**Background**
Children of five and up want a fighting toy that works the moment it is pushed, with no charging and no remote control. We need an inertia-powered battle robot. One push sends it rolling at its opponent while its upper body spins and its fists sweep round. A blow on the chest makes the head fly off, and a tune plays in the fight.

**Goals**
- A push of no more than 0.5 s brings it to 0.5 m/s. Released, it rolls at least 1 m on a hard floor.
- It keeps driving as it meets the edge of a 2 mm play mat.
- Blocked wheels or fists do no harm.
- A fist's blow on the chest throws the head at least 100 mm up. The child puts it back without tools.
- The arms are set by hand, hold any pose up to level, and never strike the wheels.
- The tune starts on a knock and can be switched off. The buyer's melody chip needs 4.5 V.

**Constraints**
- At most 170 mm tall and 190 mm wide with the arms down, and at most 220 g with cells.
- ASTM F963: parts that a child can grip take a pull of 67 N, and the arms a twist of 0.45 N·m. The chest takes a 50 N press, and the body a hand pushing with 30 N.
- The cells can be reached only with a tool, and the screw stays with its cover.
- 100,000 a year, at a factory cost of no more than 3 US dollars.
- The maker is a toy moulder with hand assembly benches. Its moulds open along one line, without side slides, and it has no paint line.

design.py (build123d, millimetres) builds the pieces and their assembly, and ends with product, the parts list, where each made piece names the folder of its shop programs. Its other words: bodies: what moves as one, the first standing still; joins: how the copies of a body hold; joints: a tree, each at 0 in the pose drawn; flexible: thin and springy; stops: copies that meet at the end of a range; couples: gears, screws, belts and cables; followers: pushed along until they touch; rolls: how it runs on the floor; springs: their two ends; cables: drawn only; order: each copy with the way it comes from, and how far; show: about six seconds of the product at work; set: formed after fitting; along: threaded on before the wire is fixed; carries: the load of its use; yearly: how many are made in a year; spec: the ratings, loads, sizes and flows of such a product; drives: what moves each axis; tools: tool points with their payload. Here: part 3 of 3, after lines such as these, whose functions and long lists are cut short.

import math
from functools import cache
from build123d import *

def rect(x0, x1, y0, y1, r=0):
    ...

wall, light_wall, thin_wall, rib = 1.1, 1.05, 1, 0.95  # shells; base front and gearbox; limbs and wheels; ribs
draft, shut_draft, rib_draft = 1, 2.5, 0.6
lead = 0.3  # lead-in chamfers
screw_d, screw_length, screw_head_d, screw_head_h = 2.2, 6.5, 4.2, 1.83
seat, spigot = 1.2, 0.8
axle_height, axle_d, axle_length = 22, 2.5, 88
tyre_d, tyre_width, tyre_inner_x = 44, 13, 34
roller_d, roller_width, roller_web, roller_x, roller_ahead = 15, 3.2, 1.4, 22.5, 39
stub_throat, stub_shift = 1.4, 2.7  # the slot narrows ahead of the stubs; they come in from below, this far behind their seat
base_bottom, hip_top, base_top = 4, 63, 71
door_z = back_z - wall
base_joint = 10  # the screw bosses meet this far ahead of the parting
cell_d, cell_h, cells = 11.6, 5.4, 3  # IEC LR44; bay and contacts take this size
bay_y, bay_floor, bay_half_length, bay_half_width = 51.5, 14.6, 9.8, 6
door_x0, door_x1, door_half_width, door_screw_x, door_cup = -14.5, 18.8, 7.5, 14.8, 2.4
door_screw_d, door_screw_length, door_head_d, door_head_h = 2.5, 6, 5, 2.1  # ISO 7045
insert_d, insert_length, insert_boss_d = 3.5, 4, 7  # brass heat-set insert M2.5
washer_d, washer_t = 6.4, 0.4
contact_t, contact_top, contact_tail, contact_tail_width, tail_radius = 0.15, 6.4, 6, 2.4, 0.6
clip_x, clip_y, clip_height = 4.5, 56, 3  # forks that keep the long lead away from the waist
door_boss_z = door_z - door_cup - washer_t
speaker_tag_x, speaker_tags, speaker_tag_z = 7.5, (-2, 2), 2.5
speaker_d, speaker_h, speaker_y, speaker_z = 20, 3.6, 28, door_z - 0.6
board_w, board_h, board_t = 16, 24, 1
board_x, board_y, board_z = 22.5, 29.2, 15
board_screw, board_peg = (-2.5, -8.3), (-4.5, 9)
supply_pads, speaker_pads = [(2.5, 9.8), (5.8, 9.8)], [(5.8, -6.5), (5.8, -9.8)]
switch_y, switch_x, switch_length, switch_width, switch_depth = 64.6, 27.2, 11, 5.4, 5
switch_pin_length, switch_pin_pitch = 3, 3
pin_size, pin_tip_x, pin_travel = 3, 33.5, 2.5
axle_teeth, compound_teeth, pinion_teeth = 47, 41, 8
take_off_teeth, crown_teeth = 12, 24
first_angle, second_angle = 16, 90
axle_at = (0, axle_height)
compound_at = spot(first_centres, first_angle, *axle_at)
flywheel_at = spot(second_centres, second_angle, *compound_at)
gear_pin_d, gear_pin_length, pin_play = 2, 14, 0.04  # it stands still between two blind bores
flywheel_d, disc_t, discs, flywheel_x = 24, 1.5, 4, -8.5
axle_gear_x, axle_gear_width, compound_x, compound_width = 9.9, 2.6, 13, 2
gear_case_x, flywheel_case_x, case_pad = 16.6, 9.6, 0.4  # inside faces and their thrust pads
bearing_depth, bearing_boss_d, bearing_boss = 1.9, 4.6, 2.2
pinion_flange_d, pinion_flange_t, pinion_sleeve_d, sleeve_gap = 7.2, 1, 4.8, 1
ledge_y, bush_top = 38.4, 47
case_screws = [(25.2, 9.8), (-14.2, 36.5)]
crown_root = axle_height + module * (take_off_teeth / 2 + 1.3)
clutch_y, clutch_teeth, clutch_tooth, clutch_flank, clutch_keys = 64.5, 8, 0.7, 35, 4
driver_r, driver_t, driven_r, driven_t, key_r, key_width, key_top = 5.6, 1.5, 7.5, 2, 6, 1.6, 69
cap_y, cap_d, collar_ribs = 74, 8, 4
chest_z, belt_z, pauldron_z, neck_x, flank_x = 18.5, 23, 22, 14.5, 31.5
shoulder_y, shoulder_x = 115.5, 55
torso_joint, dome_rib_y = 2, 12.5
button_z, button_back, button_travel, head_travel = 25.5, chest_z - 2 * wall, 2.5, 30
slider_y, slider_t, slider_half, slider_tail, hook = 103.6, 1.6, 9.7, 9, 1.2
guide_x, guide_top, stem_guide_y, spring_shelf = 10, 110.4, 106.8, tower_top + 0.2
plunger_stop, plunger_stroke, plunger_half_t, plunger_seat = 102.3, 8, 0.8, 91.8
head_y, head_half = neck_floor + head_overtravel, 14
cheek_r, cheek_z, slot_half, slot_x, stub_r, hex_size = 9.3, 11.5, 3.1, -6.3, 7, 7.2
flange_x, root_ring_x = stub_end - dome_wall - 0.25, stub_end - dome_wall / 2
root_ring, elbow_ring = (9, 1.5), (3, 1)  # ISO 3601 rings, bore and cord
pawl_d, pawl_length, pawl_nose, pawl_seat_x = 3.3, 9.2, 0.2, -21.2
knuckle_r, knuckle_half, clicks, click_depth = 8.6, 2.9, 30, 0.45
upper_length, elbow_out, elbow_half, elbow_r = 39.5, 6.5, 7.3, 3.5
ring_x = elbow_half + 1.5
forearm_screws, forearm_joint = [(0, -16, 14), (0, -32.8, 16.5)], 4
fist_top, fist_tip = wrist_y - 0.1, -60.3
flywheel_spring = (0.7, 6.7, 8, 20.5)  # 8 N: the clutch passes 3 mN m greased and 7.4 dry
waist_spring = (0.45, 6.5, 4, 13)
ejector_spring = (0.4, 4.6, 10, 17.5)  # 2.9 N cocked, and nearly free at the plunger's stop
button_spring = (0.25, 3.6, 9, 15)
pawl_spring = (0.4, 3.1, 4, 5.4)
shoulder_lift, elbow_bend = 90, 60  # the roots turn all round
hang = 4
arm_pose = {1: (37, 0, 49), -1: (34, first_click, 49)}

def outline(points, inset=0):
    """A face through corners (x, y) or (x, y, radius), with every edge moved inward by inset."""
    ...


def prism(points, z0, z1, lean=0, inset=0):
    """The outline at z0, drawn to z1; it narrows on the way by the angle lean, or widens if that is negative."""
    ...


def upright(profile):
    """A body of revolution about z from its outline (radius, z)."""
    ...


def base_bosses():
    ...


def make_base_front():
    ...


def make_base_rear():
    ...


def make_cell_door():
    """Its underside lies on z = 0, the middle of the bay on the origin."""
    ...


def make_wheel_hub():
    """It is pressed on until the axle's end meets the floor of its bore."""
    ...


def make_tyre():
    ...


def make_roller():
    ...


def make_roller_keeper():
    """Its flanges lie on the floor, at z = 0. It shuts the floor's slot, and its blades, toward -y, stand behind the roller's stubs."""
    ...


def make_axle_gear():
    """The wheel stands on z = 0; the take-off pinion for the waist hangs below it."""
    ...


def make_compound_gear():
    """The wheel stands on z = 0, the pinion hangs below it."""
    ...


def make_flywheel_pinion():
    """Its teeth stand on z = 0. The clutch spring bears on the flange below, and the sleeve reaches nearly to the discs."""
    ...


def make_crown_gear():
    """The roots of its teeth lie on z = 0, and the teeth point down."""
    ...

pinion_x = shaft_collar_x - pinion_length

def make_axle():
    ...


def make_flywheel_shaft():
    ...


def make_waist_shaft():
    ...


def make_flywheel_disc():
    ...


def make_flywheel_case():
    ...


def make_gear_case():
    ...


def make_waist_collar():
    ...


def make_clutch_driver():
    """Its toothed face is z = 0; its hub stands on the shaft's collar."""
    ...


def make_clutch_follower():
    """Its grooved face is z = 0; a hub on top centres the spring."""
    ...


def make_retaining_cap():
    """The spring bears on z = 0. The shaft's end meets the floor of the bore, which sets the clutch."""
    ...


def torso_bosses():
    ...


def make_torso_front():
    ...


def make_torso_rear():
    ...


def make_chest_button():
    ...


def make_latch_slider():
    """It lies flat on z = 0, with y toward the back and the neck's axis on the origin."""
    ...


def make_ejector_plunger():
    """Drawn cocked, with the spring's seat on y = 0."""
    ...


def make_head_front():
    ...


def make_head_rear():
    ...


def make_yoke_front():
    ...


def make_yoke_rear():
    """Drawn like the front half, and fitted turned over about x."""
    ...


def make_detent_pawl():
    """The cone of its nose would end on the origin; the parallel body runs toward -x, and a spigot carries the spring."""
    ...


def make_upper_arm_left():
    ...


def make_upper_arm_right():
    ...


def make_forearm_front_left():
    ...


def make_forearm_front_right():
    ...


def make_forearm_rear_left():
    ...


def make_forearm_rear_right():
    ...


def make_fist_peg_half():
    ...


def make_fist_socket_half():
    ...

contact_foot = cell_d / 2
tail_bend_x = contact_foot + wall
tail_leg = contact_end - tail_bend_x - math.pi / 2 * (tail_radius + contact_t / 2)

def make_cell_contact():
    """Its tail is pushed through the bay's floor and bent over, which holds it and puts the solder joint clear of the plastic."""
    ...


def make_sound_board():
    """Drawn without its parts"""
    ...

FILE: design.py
# Bought parts


def make_screw():
    r, head = screw_d / 2, screw_head_d / 2
    with BuildPart() as screw:
        add(upright([
            (0, -screw_length), (0.25, -screw_length), (r, 0.8 * screw_d - screw_length), (r, 0), (head, 0), (head, 1.06),
            (1.4, screw_head_h), (0, screw_head_h),
        ]))
        add([prism(rect(-w, w, -h, h), 0.9, screw_head_h) for w, h in ((1.1, 0.25), (0.25, 1.1))], mode=Mode.SUBTRACT)
    return screw.part


def make_door_screw():
    r, head = door_screw_d / 2, door_head_d / 2
    with BuildPart() as screw:
        add(upright([
            (0, -door_screw_length), (r - lead, -door_screw_length), (r, lead - door_screw_length), (r, 0), (head, 0), (head, 0.94),
            (1.45, door_head_h), (0, door_head_h),
        ]))
        add([prism(rect(-w, w, -h, h), 0.9, door_head_h) for w, h in ((1.3, 0.3), (0.3, 1.3))], mode=Mode.SUBTRACT)
    return screw.part


def make_door_insert():
    with BuildPart() as insert:
        with BuildSketch():
            Circle(insert_d / 2)
            Circle(door_screw_d / 2, mode=Mode.SUBTRACT)
        extrude(amount=-insert_length)
    return insert.part


def make_retaining_washer():
    """It stays on the door's screw and keeps it captive. Its bore reaches into the thread; drawn at the crests"""
    with BuildPart() as washer:
        with BuildSketch():
            Circle(washer_d / 2)
            Circle((door_screw_d - 0.04) / 2, mode=Mode.SUBTRACT)
        extrude(amount=washer_t)
    return washer.part


def make_gear_pin():
    r = gear_pin_d / 2
    return upright([(0, 0), (r - 0.2, 0), (r, 0.2), (r, gear_pin_length - 0.2), (r - 0.2, gear_pin_length), (0, gear_pin_length)])


def friction_ring(bore_d, cord):
    """Drawn round; fitted, it is squeezed 17% at the shoulder and 20% at the elbow"""
    with BuildPart() as ring:
        Torus((bore_d + cord) / 2, cord / 2)
    return ring.part


def make_cell():
    return upright([(0, 0), (4.5, 0), (4.6, 0.4), (cell_d / 2, 0.4, 0.4), (cell_d / 2, cell_h, 0.4), (0, cell_h)])


def make_speaker():
    """Its face is z = 0; the solder tags are on the back."""
    r = speaker_d / 2
    with BuildPart() as speaker:
        add(upright([(0, 0.4), (r - 1.2, 0.4), (r - 1.2, 0), (r, 0), (r, 1.8), (5.5, 2.2), (5.5, speaker_h, 0.4), (0, speaker_h)]))
        add([prism(rect(speaker_tag_x - 1.2, speaker_tag_x + 1.2, y - 1, y + 1), 1.7, speaker_tag_z) for y in speaker_tags])
    return speaker.part


def make_switch_body():
    """SS12-type slide switch; the knob stands along x from the face x = 0 and slides along z."""
    w, half, knob = switch_width / 2, switch_length / 2, pin_size / 2 + 0.05
    with BuildPart() as body:
        add(prism(rect(-switch_depth, 0, -w, w), -half, half))
        add(prism(rect(-2, 0, -knob, knob), -pin_size / 2 - pin_travel / 2, pin_size / 2 + pin_travel / 2), mode=Mode.SUBTRACT)
        add([
            prism(rect(-switch_depth - switch_pin_length, -switch_depth, -0.6, 0.6), z - 0.2, z + 0.2)
            for z in (-switch_pin_pitch, 0, switch_pin_pitch)
        ])
    return body.part


def make_side_pin():
    half = pin_size / 2
    with BuildPart() as knob:
        extrude(Plane.YZ.offset(-1.95) * outline(rect(-half, half, -half, half, 1.2)), amount=pin_tip_x - switch_x + 1.95, dir=(1, 0, 0))
    return knob.part


# Coil springs are drawn as tubes of their fitted length

flywheel_spring_x = (flywheel_x + discs * disc_t, pinion_x - pinion_flange_t)
waist_spring_y = (clutch_y + driven_t, cap_y)
ejector_spring_y = (spring_shelf + 1.2, plunger_seat)
button_spring_y, button_spring_z = slider_y + slider_t / 2, (5.2, 15)
pawl_spring_x = (pawl_seat_x, click_depth - knuckle_r - pawl_length)


def coil(spring, ends):
    wire, outer = spring[:2]
    with BuildPart() as tube:
        with BuildSketch():
            Circle(outer / 2)
            Circle(outer / 2 - wire, mode=Mode.SUBTRACT)
        extrude(amount=ends[1] - ends[0])
    return tube.part


def make_flywheel_spring():
    return coil(flywheel_spring, flywheel_spring_x)


def make_waist_spring():
    return coil(waist_spring, waist_spring_y)


def make_ejector_spring():
    return coil(ejector_spring, ejector_spring_y)


def make_button_spring():
    return coil(button_spring, button_spring_z)


def make_pawl_spring():
    return coil(pawl_spring, pawl_spring_x)


# Places in the robot: z up, the front toward -y, its left at +x

FRONT, OVER = Rot(90, 0, 0), Rot(0, 180, 0)
REAR = FRONT * OVER
LEFT, RIGHT = Plane.YZ.location, Plane((0, 0, 0), x_dir=(0, -1, 0), z_dir=(-1, 0, 0)).location
hands, hand_name = (1, -1), {1: "left", -1: "right"}


def lateral(x, at, angle=0):
    """On a shaft across the robot, at (ahead, height)."""
    return Pos(x, -at[0], at[1]) * LEFT * Rot(0, 0, angle)


def meshed(angle, teeth, mate_teeth, toward):
    """The angle of the gear that meshes, in the direction toward, with one that stands at angle."""
    return toward + 180 + 180 / mate_teeth - (angle - toward) * teeth / mate_teeth


axle_angle = 180 - first_angle
compound_angle = meshed(axle_angle, axle_teeth, pinion_teeth, 180 - first_angle)
pinion_angle = meshed(compound_angle, compound_teeth, pinion_teeth, 180 - second_angle)
wheel_at = {hand: Pos(hand * tyre_inner_x, 0, axle_height) * (LEFT if hand > 0 else RIGHT) for hand in hands}
roller_at = {hand: lateral(hand * roller_x, (roller_ahead, roller_d / 2)) for hand in hands}
keeper_at = {hand: Pos(hand * roller_x, 0, base_bottom + light_wall) * Rot(-draft, 0, 0) for hand in hands}
board_at = REAR * Pos(board_x, board_y, board_z) * OVER
speaker_at = REAR * Pos(0, speaker_y, speaker_z) * OVER * Rot(0, 0, 180)
contact_at = {
    hand: REAR * Plane((hand * bay_half_length, bay_y, bay_floor + contact_foot), x_dir=(0, 0, -1), z_dir=(-hand, 0, 0)).location
    for hand in hands
}
door_at = REAR * Pos(0, bay_y, door_z)
switch_at = FRONT * Pos(switch_x, switch_y, 0)
head_at = Pos(0, 0, head_y)
root_at = {hand: Pos(hand * shoulder_x, 0, shoulder_y) * FRONT * Rot(arm_pose[hand][0], 0, 0) for hand in hands}
yoke_at = {hand: root_at[hand] * Rot(0, 0, 90 - 90 * hand) for hand in hands}
lift = {hand: arm_pose[hand][1] for hand in hands}
arm_at = {hand: root_at[hand] * Rot(0, 0, hand * (hang + lift[hand])) for hand in hands}
elbow_at = {hand: arm_at[hand] * Pos(hand * elbow_out, -upper_length, 0) * Rot(-arm_pose[hand][2], 0, 0) for hand in hands}
OUTWARD = Rot(0, 90, 0)

if __name__ == "__main__":
    screw, disc, cell, contact = make_screw(), make_flywheel_disc(), make_cell(), make_cell_contact()
    hub, tyre, roller, keeper = make_wheel_hub(), make_tyre(), make_roller(), make_roller_keeper()
    yoke_front, yoke_rear, pawl, pawl_coil = make_yoke_front(), make_yoke_rear(), make_detent_pawl(), make_pawl_spring()
    peg_half, socket_half = make_fist_peg_half(), make_fist_socket_half()
    shoulder_ring, trunnion_ring = friction_ring(*root_ring), friction_ring(*elbow_ring)
    assembly = Compound(children=[
        REAR * make_base_rear(),  # Base rear-1
        FRONT * make_base_front(),  # Base front-1
        *[REAR * Pos(x, y, seat - base_joint) * screw for x, y, _ in base_bosses()],  # Base screw
        *[roller_at[hand] * roller for hand in hands],  # Roller
        *[keeper_at[hand] * keeper for hand in hands],  # Roller keeper
        LEFT * make_gear_case(),  # Gear case-1
        RIGHT * make_flywheel_case(),  # Flywheel case-1
        *[lateral(seat + spigot, at) * screw for at in case_screws],  # Case screw
        lateral(0, axle_at) * make_axle(),  # Axle-1
        lateral(axle_gear_x, axle_at, axle_angle) * make_axle_gear(),  # Axle gear-1
        *[wheel_at[hand] * hub for hand in hands],  # Wheel hub
        *[wheel_at[hand] * tyre for hand in hands],  # Tyre
        lateral(gear_case_x + bearing_depth - gear_pin_length, compound_at) * make_gear_pin(),  # Gear pin-1
        lateral(compound_x, compound_at, compound_angle) * make_compound_gear(),  # Compound gear-1
        lateral(0, flywheel_at) * make_flywheel_shaft(),  # Flywheel shaft-1
        *[lateral(flywheel_x + k * disc_t, flywheel_at) * disc for k in range(discs)],  # Flywheel disc
        lateral(pinion_x, flywheel_at, pinion_angle) * make_flywheel_pinion(),  # Flywheel pinion-1
        lateral(flywheel_spring_x[0], flywheel_at) * make_flywheel_spring(),  # Flywheel clutch spring-1
        Pos(0, 0, 0) * make_waist_shaft(),  # Waist shaft-1
        Pos(0, 0, crown_root) * Rot(0, 0, 180 / crown_teeth) * make_crown_gear(),  # Crown gear-1
        Pos(0, 0, 0) * make_waist_collar(),  # Waist collar-1
        Pos(0, 0, clutch_y) * make_clutch_driver(),  # Clutch driver-1
        Pos(0, 0, clutch_y) * make_clutch_follower(),  # Clutch follower-1
        Pos(0, 0, waist_spring_y[0]) * make_waist_spring(),  # Waist clutch spring-1
        Pos(0, 0, cap_y) * make_retaining_cap(),  # Retaining cap-1
        *[contact_at[hand] * contact for hand in hands],  # Cell contact
        *[Pos((k - cells / 2) * cell_h, bay_floor + cell_d / 2, bay_y) * OUTWARD * cell for k in range(cells)],  # Cell
        door_at * make_cell_door(),  # Cell door-1
        door_at * Pos(door_screw_x, 0, seat - door_cup) * make_door_screw(),  # Door screw-1
        REAR * Pos(door_screw_x, bay_y, door_boss_z) * make_door_insert(),  # Door insert-1
        REAR * Pos(door_screw_x, bay_y, door_boss_z) * make_retaining_washer(),  # Retaining washer-1
        board_at * make_sound_board(),  # Sound board-1
        board_at * Pos(*board_screw, board_t) * screw,  # Board screw-1
        speaker_at * make_speaker(),  # Speaker-1
        switch_at * make_switch_body(),  # Slide switch-1
        switch_at * Pos(0, 0, pin_travel / 2) * make_side_pin(),  # Side pin-1
        FRONT * make_torso_front(),  # Torso front-1
        REAR * make_torso_rear(),  # Torso rear-1
        *[REAR * Pos(x, y, seat - torso_joint) * screw for x, y, _ in torso_bosses()],  # Torso screw
        FRONT * make_chest_button(),  # Chest button-1
        Pos(0, 0, slider_y) * make_latch_slider(),  # Latch slider-1
        REAR * Pos(0, button_spring_y, button_spring_z[0]) * make_button_spring(),  # Button spring-1
        Pos(0, 0, plunger_seat) * FRONT * make_ejector_plunger(),  # Ejector plunger-1
        Pos(0, 0, ejector_spring_y[0]) * make_ejector_spring(),  # Ejector spring-1
        head_at * FRONT * make_head_front(),  # Head front-1
        head_at * REAR * make_head_rear(),  # Head rear-1
        *[yoke_at[hand] * yoke_front for hand in hands],  # Yoke front
        *[yoke_at[hand] * Rot(180, 0, 0) * yoke_rear for hand in hands],  # Yoke rear
        *[yoke_at[hand] * Rot(180, 0, 0) * Pos(0, 0, slot_half + spigot + seat) * screw for hand in hands],  # Yoke screw
        *[yoke_at[hand] * Pos(root_ring_x, 0, 0) * OUTWARD * shoulder_ring for hand in hands],  # Shoulder friction ring
        *[yoke_at[hand] * Pos(click_depth - knuckle_r, 0, 0) * pawl for hand in hands],  # Detent pawl
        *[yoke_at[hand] * Pos(pawl_seat_x, 0, 0) * OUTWARD * pawl_coil for hand in hands],  # Pawl spring
        arm_at[1] * make_upper_arm_left(),  # Upper arm left-1
        arm_at[-1] * make_upper_arm_right(),  # Upper arm right-1
        *[elbow_at[hand] * Pos(end * ring_x, 0, 0) * OUTWARD * trunnion_ring for hand in hands for end in hands],  # Elbow friction ring
        elbow_at[1] * make_forearm_front_left(),  # Forearm front left-1
        elbow_at[1] * OVER * make_forearm_rear_left(),  # Forearm rear left-1
        elbow_at[-1] * make_forearm_front_right(),  # Forearm front right-1
        elbow_at[-1] * OVER * make_forearm_rear_right(),  # Forearm rear right-1
        *[elbow_at[hand] * OVER * Pos(x, y, seat - forearm_joint) * screw for hand in hands for x, y, _ in forearm_screws],  # Forearm screw
        elbow_at[1] * peg_half,  # Fist peg half-1
        elbow_at[1] * OVER * socket_half,  # Fist socket half-1
        elbow_at[-1] * OVER * peg_half,  # Fist peg half-2
        elbow_at[-1] * socket_half,  # Fist socket half-2
    ])


def made(material, finish, *names):
    return {name: {"folder": name.lower().replace(" ", "_").replace("-", "_"), "material": material, "finish": finish} for name in names}


def copies(name, count):
    return [f"{name}-{k + 1}" for k in range(count)]


def point_in(place, *at):
    return list((place * Pos(*at)).position)


def way_in(place, *direction):
    return list(Vector(point_in(place, *direction)) - place.position)


def joint_at(name, kind, on, moves, place, axis, **more):
    return {"name": name, "type": kind, "on": on, "moves": moves, "at": list(place.position), "axis": way_in(place, *axis), **more}

def seated(spring, first, second, place, ends):
    """A spring between two bodies, along the z of place."""
    return {"copy": spring, "from": [first, point_in(place, 0, 0, ends[0])], "to": [second, point_in(place, 0, 0, ends[1])]}


def put(names, direction=None, travel=None, **more):
    return {
        "put": names.split(", ") if isinstance(names, str) else names,
        **({"from": direction, "travel": travel} if direction else {}),
        **more,
    }


X, Y, Z = [1, 0, 0], [0, 1, 0], [0, 0, 1]
MINUS_X, MINUS_Y, MINUS_Z = [-1, 0, 0], [0, -1, 0], [0, 0, -1]
white, black, grey = "#f1f0e8 plastic", "#353b3d plastic", "#8b9091 plastic"
arms = [(hand, hand_name[hand], k) for k, hand in enumerate(hands, 1)]


def arm_bodies(hand, side, k):
    return {
        f"{side} yoke": [f"{name}-{k}" for name in ("Yoke front", "Yoke rear", "Yoke screw", "Shoulder friction ring", "Pawl spring")],
        f"{side} pawl": [f"Detent pawl-{k}"],
        f"{side} upper arm": [f"Upper arm {side}-1", f"Elbow friction ring-{2 * k - 1}", f"Elbow friction ring-{2 * k}"],
        f"{side} forearm": [
            f"Forearm front {side}-1", f"Forearm rear {side}-1", f"Forearm screw-{2 * k - 1}", f"Forearm screw-{2 * k}",
            f"Fist peg half-{k}", f"Fist socket half-{k}",
        ],
    }


def arm_joints(hand, side, k):
    bent = arm_pose[hand][2]
    return [
        joint_at(
            f"{side} shoulder root", "hinge", "torso", f"{side} yoke", root_at[hand] * Pos(hand * root_ring_x, 0, 0), X,
            holds_by=[f"Shoulder friction ring-{k}", "Torso front-1"],
        ),
        joint_at(
            f"{side} shoulder", "hinge", f"{side} yoke", f"{side} upper arm", arm_at[hand], [0, 0, hand],
            range=[-lift[hand], shoulder_lift - lift[hand]], holds_by=[f"Detent pawl-{k}", f"Upper arm {side}-1"],
        ),
        joint_at(
            f"{side} pawl", "slide", f"{side} yoke", f"{side} pawl", yoke_at[hand] * Pos(-knuckle_r, 0, 0), MINUS_X,
            range=[0, click_depth],
        ),
        joint_at(
            f"{side} elbow", "hinge", f"{side} upper arm", f"{side} forearm", elbow_at[hand], MINUS_X,
            range=[-bent, elbow_bend - bent], holds_by=[f"Elbow friction ring-{2 * k}", f"Forearm front {side}-1"],
        ),
    ]


def arm_stops(hand, side, k):
    _, shoulder, _, elbow = arm_joints(hand, side, k)
    upper = f"Upper arm {side}-1"
    pairs = [
        (shoulder, [[f"Yoke rear-{k}", upper]] * 2),
        (elbow, [[f"Forearm rear {side}-1", upper], [f"Forearm front {side}-1", upper]]),
    ]
    return [{"joint": hinge["name"], "at": end, "between": pair} for hinge, ends in pairs for end, pair in zip(hinge["range"], ends)]


def arm_order(hand, side, k):
    ahead, behind = way_in(elbow_at[hand], *Z), way_in(elbow_at[hand], *MINUS_Z)
    yoke_behind, inward = way_in(yoke_at[hand], *MINUS_Z), way_in(yoke_at[hand], *MINUS_X)
    return [
        {"group": f"{side} fist", "steps": [put(f"Fist peg half-{k}"), put(f"Fist socket half-{k}", behind if hand > 0 else ahead, 10)]},
        {"group": f"{side} pawl", "steps": [put(f"Detent pawl-{k}"), put(f"Pawl spring-{k}", inward, 6)]},
        {"group": f"{side} arm", "steps": [
            put(f"Upper arm {side}-1"),
            put(f"Elbow friction ring-{2 * k - 1}", way_in(elbow_at[hand], *X), 6),
            put(f"Elbow friction ring-{2 * k}", way_in(elbow_at[hand], *MINUS_X), 6),
            put(f"Forearm rear {side}-1", behind, 25),
            put(f"@{side} fist", ahead, 25),
            put(f"Forearm front {side}-1", ahead, 40),
            put([f"Forearm screw-{2 * k - 1}", f"Forearm screw-{2 * k}"], behind, 30),
            put(f"Yoke front-{k}", way_in(yoke_at[hand], *Z), 15),
            put(f"@{side} pawl", yoke_behind, 15),
            put(f"Yoke rear-{k}", yoke_behind, 15),
            put(f"Yoke screw-{k}", yoke_behind, 20),
            put(f"Shoulder friction ring-{k}", inward, 10),  # stretched over the flange
        ]},
    ]


def lead_wire(colour, *points):
    """A 30 AWG lead in the base, through (point, direction)."""
    return {"d": 0.8, "finish": f"{colour} plastic", "through": [["base", at, direction] for at, direction in points]}


def switch_pin(z):
    return point_in(switch_at, -switch_depth - switch_pin_length, 0, z)


elbow_reach = math.hypot(elbow_out, upper_length)
tail_tip = {hand: point_in(contact_at[hand], tail_bend_x + tail_radius + contact_t, 0, 0.5 - tail_leg) for hand in hands}

product = {
    "name": "Battle inertial robot toy",
    "yearly": 100000,
    "pieces": {
        **made("ABS", black, "Base front", "Base rear", "Cell door", "Waist collar", "Gear case", "Flywheel case"),
        **made("ABS", white, "Torso front", "Torso rear", "Head front", "Head rear", "Yoke front", "Yoke rear"),
        **made("ABS", white, "Forearm front left", "Forearm rear left", "Forearm front right", "Forearm rear right"),
        **made("ABS", grey, "Chest button", "Fist peg half", "Fist socket half"),
        **made("ABS", "#596261 plastic", "Upper arm left", "Upper arm right"),
        **made("PP", black, "Wheel hub", "Roller keeper"),
        **made("TPE", "#2e3335 rubber", "Tyre"),
        **made("acetal (POM)", "#24282a plastic", "Roller"),
        **made(
            "acetal (POM)", "white plastic", "Axle gear", "Flywheel pinion", "Clutch driver", "Retaining cap",
            "Latch slider", "Ejector plunger", "Detent pawl",
        ),
        **made("PA6", "#e6ddc2 plastic", "Compound gear", "Crown gear", "Clutch follower"),
        **made("steel C45", "nickel", "Axle", "Flywheel shaft", "Waist shaft"),
        **made("steel DC01", "zinc steel", "Flywheel disc"),
        **made(
            "stainless steel 304", "stainless steel", "Flywheel clutch spring", "Waist clutch spring", "Ejector spring",
            "Button spring", "Pawl spring",
        ),
        "Cell contact": {
            "folder": "cell_contact", "material": "stainless spring steel 301", "finish": "nickel", "flexible": True, "set": True,
        },
        **made("FR4", "green", "Sound board"),
        **{
            f"{name} screw": {"bought": f"TAPPING {screw_d}x{screw_length}"}
            for name in ("Base", "Case", "Board", "Torso", "Yoke", "Forearm")
        },
        "Door screw": {"bought": f"ISO7045 M{door_screw_d}x{door_screw_length}"},
        "Door insert": {"bought": f"INSERT M{door_screw_d}x{insert_length}"},
        "Retaining washer": {
            "bought": f"nylon retaining washer for M{door_screw_d}",
            "finish": "white plastic",
            "material": "PA6",
            "grams": 0.02,
        },
        "Gear pin": {"bought": f"ISO2338 {gear_pin_d}x{gear_pin_length}"},
        "Shoulder friction ring": {"bought": "ORING {}x{}".format(*root_ring)},
        "Elbow friction ring": {"bought": "ORING {}x{}".format(*elbow_ring)},
        "Cell": {"bought": "LR44 alkaline button cell 1.5 V 0.12 Ah", "finish": "nickel", "material": "steel", "grams": 1.9},
        "Speaker": {"bought": "mylar speaker 20 mm 32 ohm 0.25 W", "finish": "zinc steel", "material": "steel", "grams": 2},
        "Slide switch": {"bought": "slide switch SS12 SPDT 0.5 A 50 V", "finish": "nickel", "material": "steel", "grams": 0.6},
        "Side pin": {"bought": "slide switch SS12 SPDT 0.5 A 50 V", "finish": "#24282a plastic", "material": "acetal (POM)", "grams": 0.1},
    },
    "bodies": {
        "base": ["Base rear-1"],
        "axle": ["Axle-1", "Axle gear-1", *copies("Wheel hub", 2), *copies("Tyre", 2)],
        "compound gear": ["Compound gear-1"],
        "flywheel": ["Flywheel shaft-1", *copies("Flywheel disc", discs), "Flywheel clutch spring-1"],
        "flywheel pinion": ["Flywheel pinion-1"],
        "left roller": ["Roller-1"],
        "right roller": ["Roller-2"],
        "side pin": ["Side pin-1"],
        "waist shaft": ["Waist shaft-1", "Crown gear-1", "Clutch driver-1", "Retaining cap-1", "Waist clutch spring-1"],
        "clutch follower": ["Clutch follower-1"],
        "torso": ["Waist collar-1", "Torso front-1", "Torso rear-1", *copies("Torso screw", 4), "Button spring-1", "Ejector spring-1"],
        "chest button": ["Chest button-1", "Latch slider-1"],
        "plunger": ["Ejector plunger-1"],
        "head": ["Head front-1", "Head rear-1"],
        **{body: names for arm in arms for body, names in arm_bodies(*arm).items()},
    },
    "joins": [
        *[["Axle-1", name, "press"] for name in ("Axle gear-1", *copies("Wheel hub", 2))],
        *[[f"Tyre-{k}", f"Wheel hub-{k}", "press"] for k in (1, 2)],  # stretched over the rim and its bead
        *[["Flywheel shaft-1", name, "press"] for name in copies("Flywheel disc", discs)],
        *[["Waist shaft-1", name, "press"] for name in ("Crown gear-1", "Clutch driver-1", "Retaining cap-1")],
        ["Latch slider-1", "Chest button-1", "press"],  # a light fit that only locates; the button's spring holds them together
        ["Door screw-1", "Retaining washer-1", "press"],  # the screw cuts its thread through it
        ["Door insert-1", "Base rear-1", "press"],  # pressed in hot
        *[[name, "Base rear-1", "stake"] for name in copies("Cell contact", 2)],
        ["Head front-1", "Head rear-1", "glue"],
        *[[f"Fist peg half-{k}", f"Fist socket half-{k}", "glue"] for k in (1, 2)],
        ["Speaker-1", "Base rear-1", "glue"],
    ],
    "joints": [
        joint_at("wheel axle", "hinge", "base", "axle", lateral(0, axle_at), Z),
        joint_at("compound gear", "hinge", "base", "compound gear", lateral(compound_x, compound_at), Z),
        joint_at("flywheel", "hinge", "base", "flywheel pinion", lateral(0, flywheel_at), Z),
        joint_at(
            "flywheel clutch", "hinge", "flywheel pinion", "flywheel", lateral(compound_x, flywheel_at), Z,
            holds_by=["Flywheel pinion-1", "Flywheel clutch spring-1"],
        ),
        *[joint_at(f"{side} roller", "hinge", "base", f"{side} roller", roller_at[hand], Z) for hand, side, _ in arms],
        joint_at("side pin", "slide", "base", "side pin", switch_at, MINUS_Z, range=[0, pin_travel]),
        joint_at("waist", "hinge", "base", "waist shaft", Pos(0, 0, ledge_y), Z),
        joint_at(
            "waist clutch", "hinge", "waist shaft", "torso", Pos(0, 0, clutch_y), Z,
            holds_by=["Clutch follower-1", "Clutch driver-1"],
        ),
        joint_at("clutch lift", "slide", "torso", "clutch follower", Pos(0, 0, clutch_y), Z, range=[0, clutch_tooth]),
        joint_at("chest button", "slide", "torso", "chest button", Pos(0, -chest_z, slider_y), Y, range=[0, button_travel]),
        joint_at(
            "head release", "slide", "torso", "head", head_at, Z, range=[0, head_travel], comes_out=True,
            holds_by=["Latch slider-1", "Head rear-1"], after={"chest button": button_travel},
        ),
        joint_at("plunger", "slide", "torso", "plunger", Pos(0, 0, plunger_seat), Z, range=[0, plunger_stroke]),
        *[hinge for arm in arms for hinge in arm_joints(*arm)],
    ],
    "stops": [
        {"joint": "chest button", "at": 0, "between": ["Chest button-1", "Torso front-1"]},
        {"joint": "chest button", "at": button_travel, "between": ["Chest button-1", "Torso rear-1"]},
        {"joint": "plunger", "at": plunger_stroke, "between": ["Ejector plunger-1", "Torso front-1"]},
        *[stop for arm in arms for stop in arm_stops(*arm)],
    ],
    "couples": [
        {
            "follows": "compound gear",
            "drive": "wheel axle",
            "ratio": -axle_teeth / pinion_teeth,
            "between": ["Compound gear-1", "Axle gear-1"],
        },
        {
            "follows": "flywheel",
            "drive": "compound gear",
            "ratio": -compound_teeth / pinion_teeth,
            "between": ["Flywheel pinion-1", "Compound gear-1"],
        },
        {
            "follows": "waist",
            "drive": "wheel axle",
            "ratio": -take_off_teeth / crown_teeth,
            "between": ["Crown gear-1", "Axle gear-1"],
        },
    ],
    "followers": [
        {"joint": "clutch lift", "between": ["Clutch follower-1", "Clutch driver-1"], "toward": -1},
        {"joint": "plunger", "between": ["Ejector plunger-1", "Head rear-1"], "toward": 1},
        *[{"joint": f"{side} pawl", "between": [f"Detent pawl-{k}", f"Upper arm {side}-1"], "toward": -1} for _, side, k in arms],
    ],
    "springs": [
        seated("Flywheel clutch spring-1", "flywheel", "flywheel pinion", lateral(0, flywheel_at), flywheel_spring_x),
        seated("Waist clutch spring-1", "clutch follower", "waist shaft", Pos(0, 0, 0), waist_spring_y),
        seated("Ejector spring-1", "torso", "plunger", Pos(0, 0, 0), ejector_spring_y),
        seated("Button spring-1", "chest button", "torso", REAR * Pos(0, button_spring_y, 0), button_spring_z),
        *[seated(f"Pawl spring-{k}", f"{side} yoke", f"{side} pawl", yoke_at[hand] * OUTWARD, pawl_spring_x) for hand, side, k in arms],
    ],
    # A push spins the flywheel up through 30:1, and it then turns wheels and waist; no controller moves any axis.
    # Its clutch passes 4 N at the tyres even when greased, so a push of 0.35 s reaches 0.5 m/s and stores 0.36 J.
    "drives": [],
    "tools": [{"on": f"Fist peg half-{k}", "at": point_in(elbow_at[hand], 0, fist_tip, 0), "payload_kg": 0} for hand, _, k in arms],
    # Supply: one rail, 4.5 V from three LR44; 40 mA while it plays, 150 mA peak.
    # The cells' own resistance keeps a short under 0.5 A, so there is no fuse; a diode on the board blocks reversed cells.
    # Plus contact - red lead - slide switch - red lead - board; board - black lead - minus contact.
    # The shock sensor is on the board and starts the tune; a transistor there drives the speaker by two yellow leads. No lead crosses a joint.
    "cables": [
        lead_wire("red", (tail_tip[-1], MINUS_Y), ([15.5, 5, 57], [0.3, -0.4, 1]), (switch_pin(0), X)),
        lead_wire(
            "red", (switch_pin(-switch_pin_pitch), MINUS_X), ([16.5, 7, 60.5], [-0.5, 0.6, -1]),
            *(([x, bay_floor - wall - 1.6, clip_y], MINUS_X) for x in (clip_x, -clip_x)),
            ([-14.5, 10, 54], [-1, -0.3, -0.8]), ([-20, 8, 44], MINUS_Z), (point_in(board_at, *supply_pads[0], board_t), Y),
        ),
        lead_wire("black", (tail_tip[1], MINUS_Y), ([-14.5, 6.5, 47], [-0.4, 0, -1]), (point_in(board_at, *supply_pads[1], board_t), Y)),
        *[
            lead_wire("yellow", (point_in(board_at, *pad, 0), Y), (point_in(speaker_at, speaker_tag_x, tag, speaker_tag_z), [1, 0.4, 0.3]))
            for pad, tag in zip(speaker_pads, speaker_tags)
        ],
    ],
    "rolls": {
        "along": MINUS_Y,
        "wheels": [["wheel axle", *copies("Tyre", 2)], ["left roller", "Roller-1"], ["right roller", "Roller-2"]],
        "driven_by": "wheel axle",
    },
    # Teeth, bearings and the collar's ring are greased. Board, speaker and switch come soldered together and tested;
    # their two supply leads are soldered to the contacts' tails before the gearbox goes in. Not steps here
    "order": [
        {"group": "axle", "steps": [put("Axle-1"), put("Axle gear-1", X, 45)]},
        {
            "group": "flywheel",
            "steps": [
                put("Flywheel shaft-1"),
                put("Flywheel pinion-1", MINUS_X, 35),
                put("Flywheel clutch spring-1", MINUS_X, 30),
                *[put(name, MINUS_X, 15) for name in copies("Flywheel disc", discs)[::-1]],
            ],
        },
        {"group": "waist shaft", "steps": [
            put("Waist shaft-1"),
            put("Crown gear-1", MINUS_Z, 20),
            *[put(name, Z, 35) for name in ("Clutch driver-1", "Clutch follower-1", "Waist clutch spring-1", "Retaining cap-1")],
        ]},
        {"group": "gearbox", "steps": [
            put("Gear case-1"),
            put("Gear pin-1", MINUS_X, 25),
            put("Compound gear-1", MINUS_X, 25),
            put("@axle", MINUS_X, 50),
            put("@waist shaft", MINUS_X, 60),
            put("@flywheel", MINUS_X, 40),
            put("Flywheel case-1", MINUS_X, 60),
            put(copies("Case screw", 2), X, 25),
            put("Waist collar-1", Z, 25),
        ]},
        {"group": "front", "steps": [
            put("Base front-1"),
            *[put(name, path=[[0, stub_shift, 0], [0, 0, -roller_d]]) for name in copies("Roller", 2)],
            put(copies("Roller keeper", 2), way_in(keeper_at[1], *Y), 40),
        ]},
        put("Base rear-1"),
        put("Door insert-1", Y, 12),
        put(copies("Cell contact", 2), Y, 25),
        put("Speaker-1", MINUS_Y, 40),
        put("Sound board-1", MINUS_Y, 30),
        put("Board screw-1", MINUS_Y, 30),
        put("Slide switch-1, Side pin-1", MINUS_Y, 20),
        put("@gearbox", MINUS_Y, 35),
        put("@front", MINUS_Y, 50),
        put(copies("Base screw", 4), Y, 50),
        *[{"group": f"{side} wheel", "steps": [put(f"Wheel hub-{k}"), put(f"Tyre-{k}", [hand, 0, 0], 16)]} for hand, side, k in arms],
        *[put(f"@{side} wheel", [hand, 0, 0], 20) for hand, side, _ in arms],
        *[step for arm in arms for step in arm_order(*arm)],
        {"group": "button", "steps": [put("Chest button-1"), put("Latch slider-1", Y, 12)]},
        {"group": "head", "steps": [put("Head rear-1"), put("Head front-1", MINUS_Y, 10)]},
        # The toy lies face down in a nest, which also carries the arms. The plunger is let run up to its stop, through the slider's window
        put("Torso front-1", MINUS_Y, 35),
        put("@button", Y, 45),
        put("Button spring-1", Y, 12),
        {"group": "ejector", "steps": [put("Ejector plunger-1"), put("Ejector spring-1", MINUS_Z, 10)]},
        put("@ejector", Y, 25),
        *[put(f"@{side} arm", Y, 60) for _, side, _ in arms],
        put("Torso rear-1", Y, 40),
        put(copies("Torso screw", 4), Y, 40),
        *[put(name, Y, 20) for name in copies("Cell", cells)],
        put("Retaining washer-1", Y, 10),
        put("Cell door-1", path=[[-1.1, 0.65, 0], [0, 15, 0]], turn={"at": point_in(door_at, door_x0, 0, wall), "axis": Z, "angle": -30}),
        put("Door screw-1", Y, 15),
        put("@head", Z, head_travel, aside={name: [0, button_travel - 0.5, 0] for name in ("Chest button-1", "Latch slider-1")}),
    ],
    "show": [
        {"move": {"left shoulder": 75, "right shoulder": 72, "left shoulder root": -60, "right shoulder root": -60}, "seconds": 1},
        {"move": {"wheel axle": 720}, "seconds": 2.5, "steady": True},
        {
            "move": {
                "left shoulder": 0,
                "left shoulder root": -125,
                "left elbow": -48,
                "right shoulder": 0,
                "right shoulder root": -70,
                "right elbow": 10,
            },
            "seconds": 1,
        },
        {"move": {"chest button": button_travel}, "seconds": 0.5},
        {"move": {"head release": head_travel}, "seconds": 1},
    ],
    "carries": [{"on": ["Torso front-1", "Torso rear-1"], "newtons": 30}],  # a child's hand that pushes it along
    "spec": {
        "grams": 170,
        "size": [None, None, 150],
        "volts": 4.5,
        # A hard press high and low on the button; the pull of ASTM F963 on an arm and a roller;
        # its 0.45 N m as a force at the end of each link
        "loads": [
            *[{"on": "Chest button-1", "newtons": 50, "way": Y, "at": [0, -button_z, z]} for z in (94, 107)],
            {"on": "Roller-1", "newtons": 67, "way": MINUS_Y, "at": list(roller_at[1].position)},
            {
                "on": "Upper arm left-1",
                "newtons": 67,
                "way": way_in(arm_at[1], elbow_out / elbow_reach, -upper_length / elbow_reach, 0),
                "at": point_in(elbow_at[1], 0, 0, 0),
            },
            {"joint": "left shoulder", "newtons": round(450 / elbow_reach, 1)},
            {"joint": "left elbow", "newtons": round(450 / -fist_tip, 1)},
        ],
    },
}
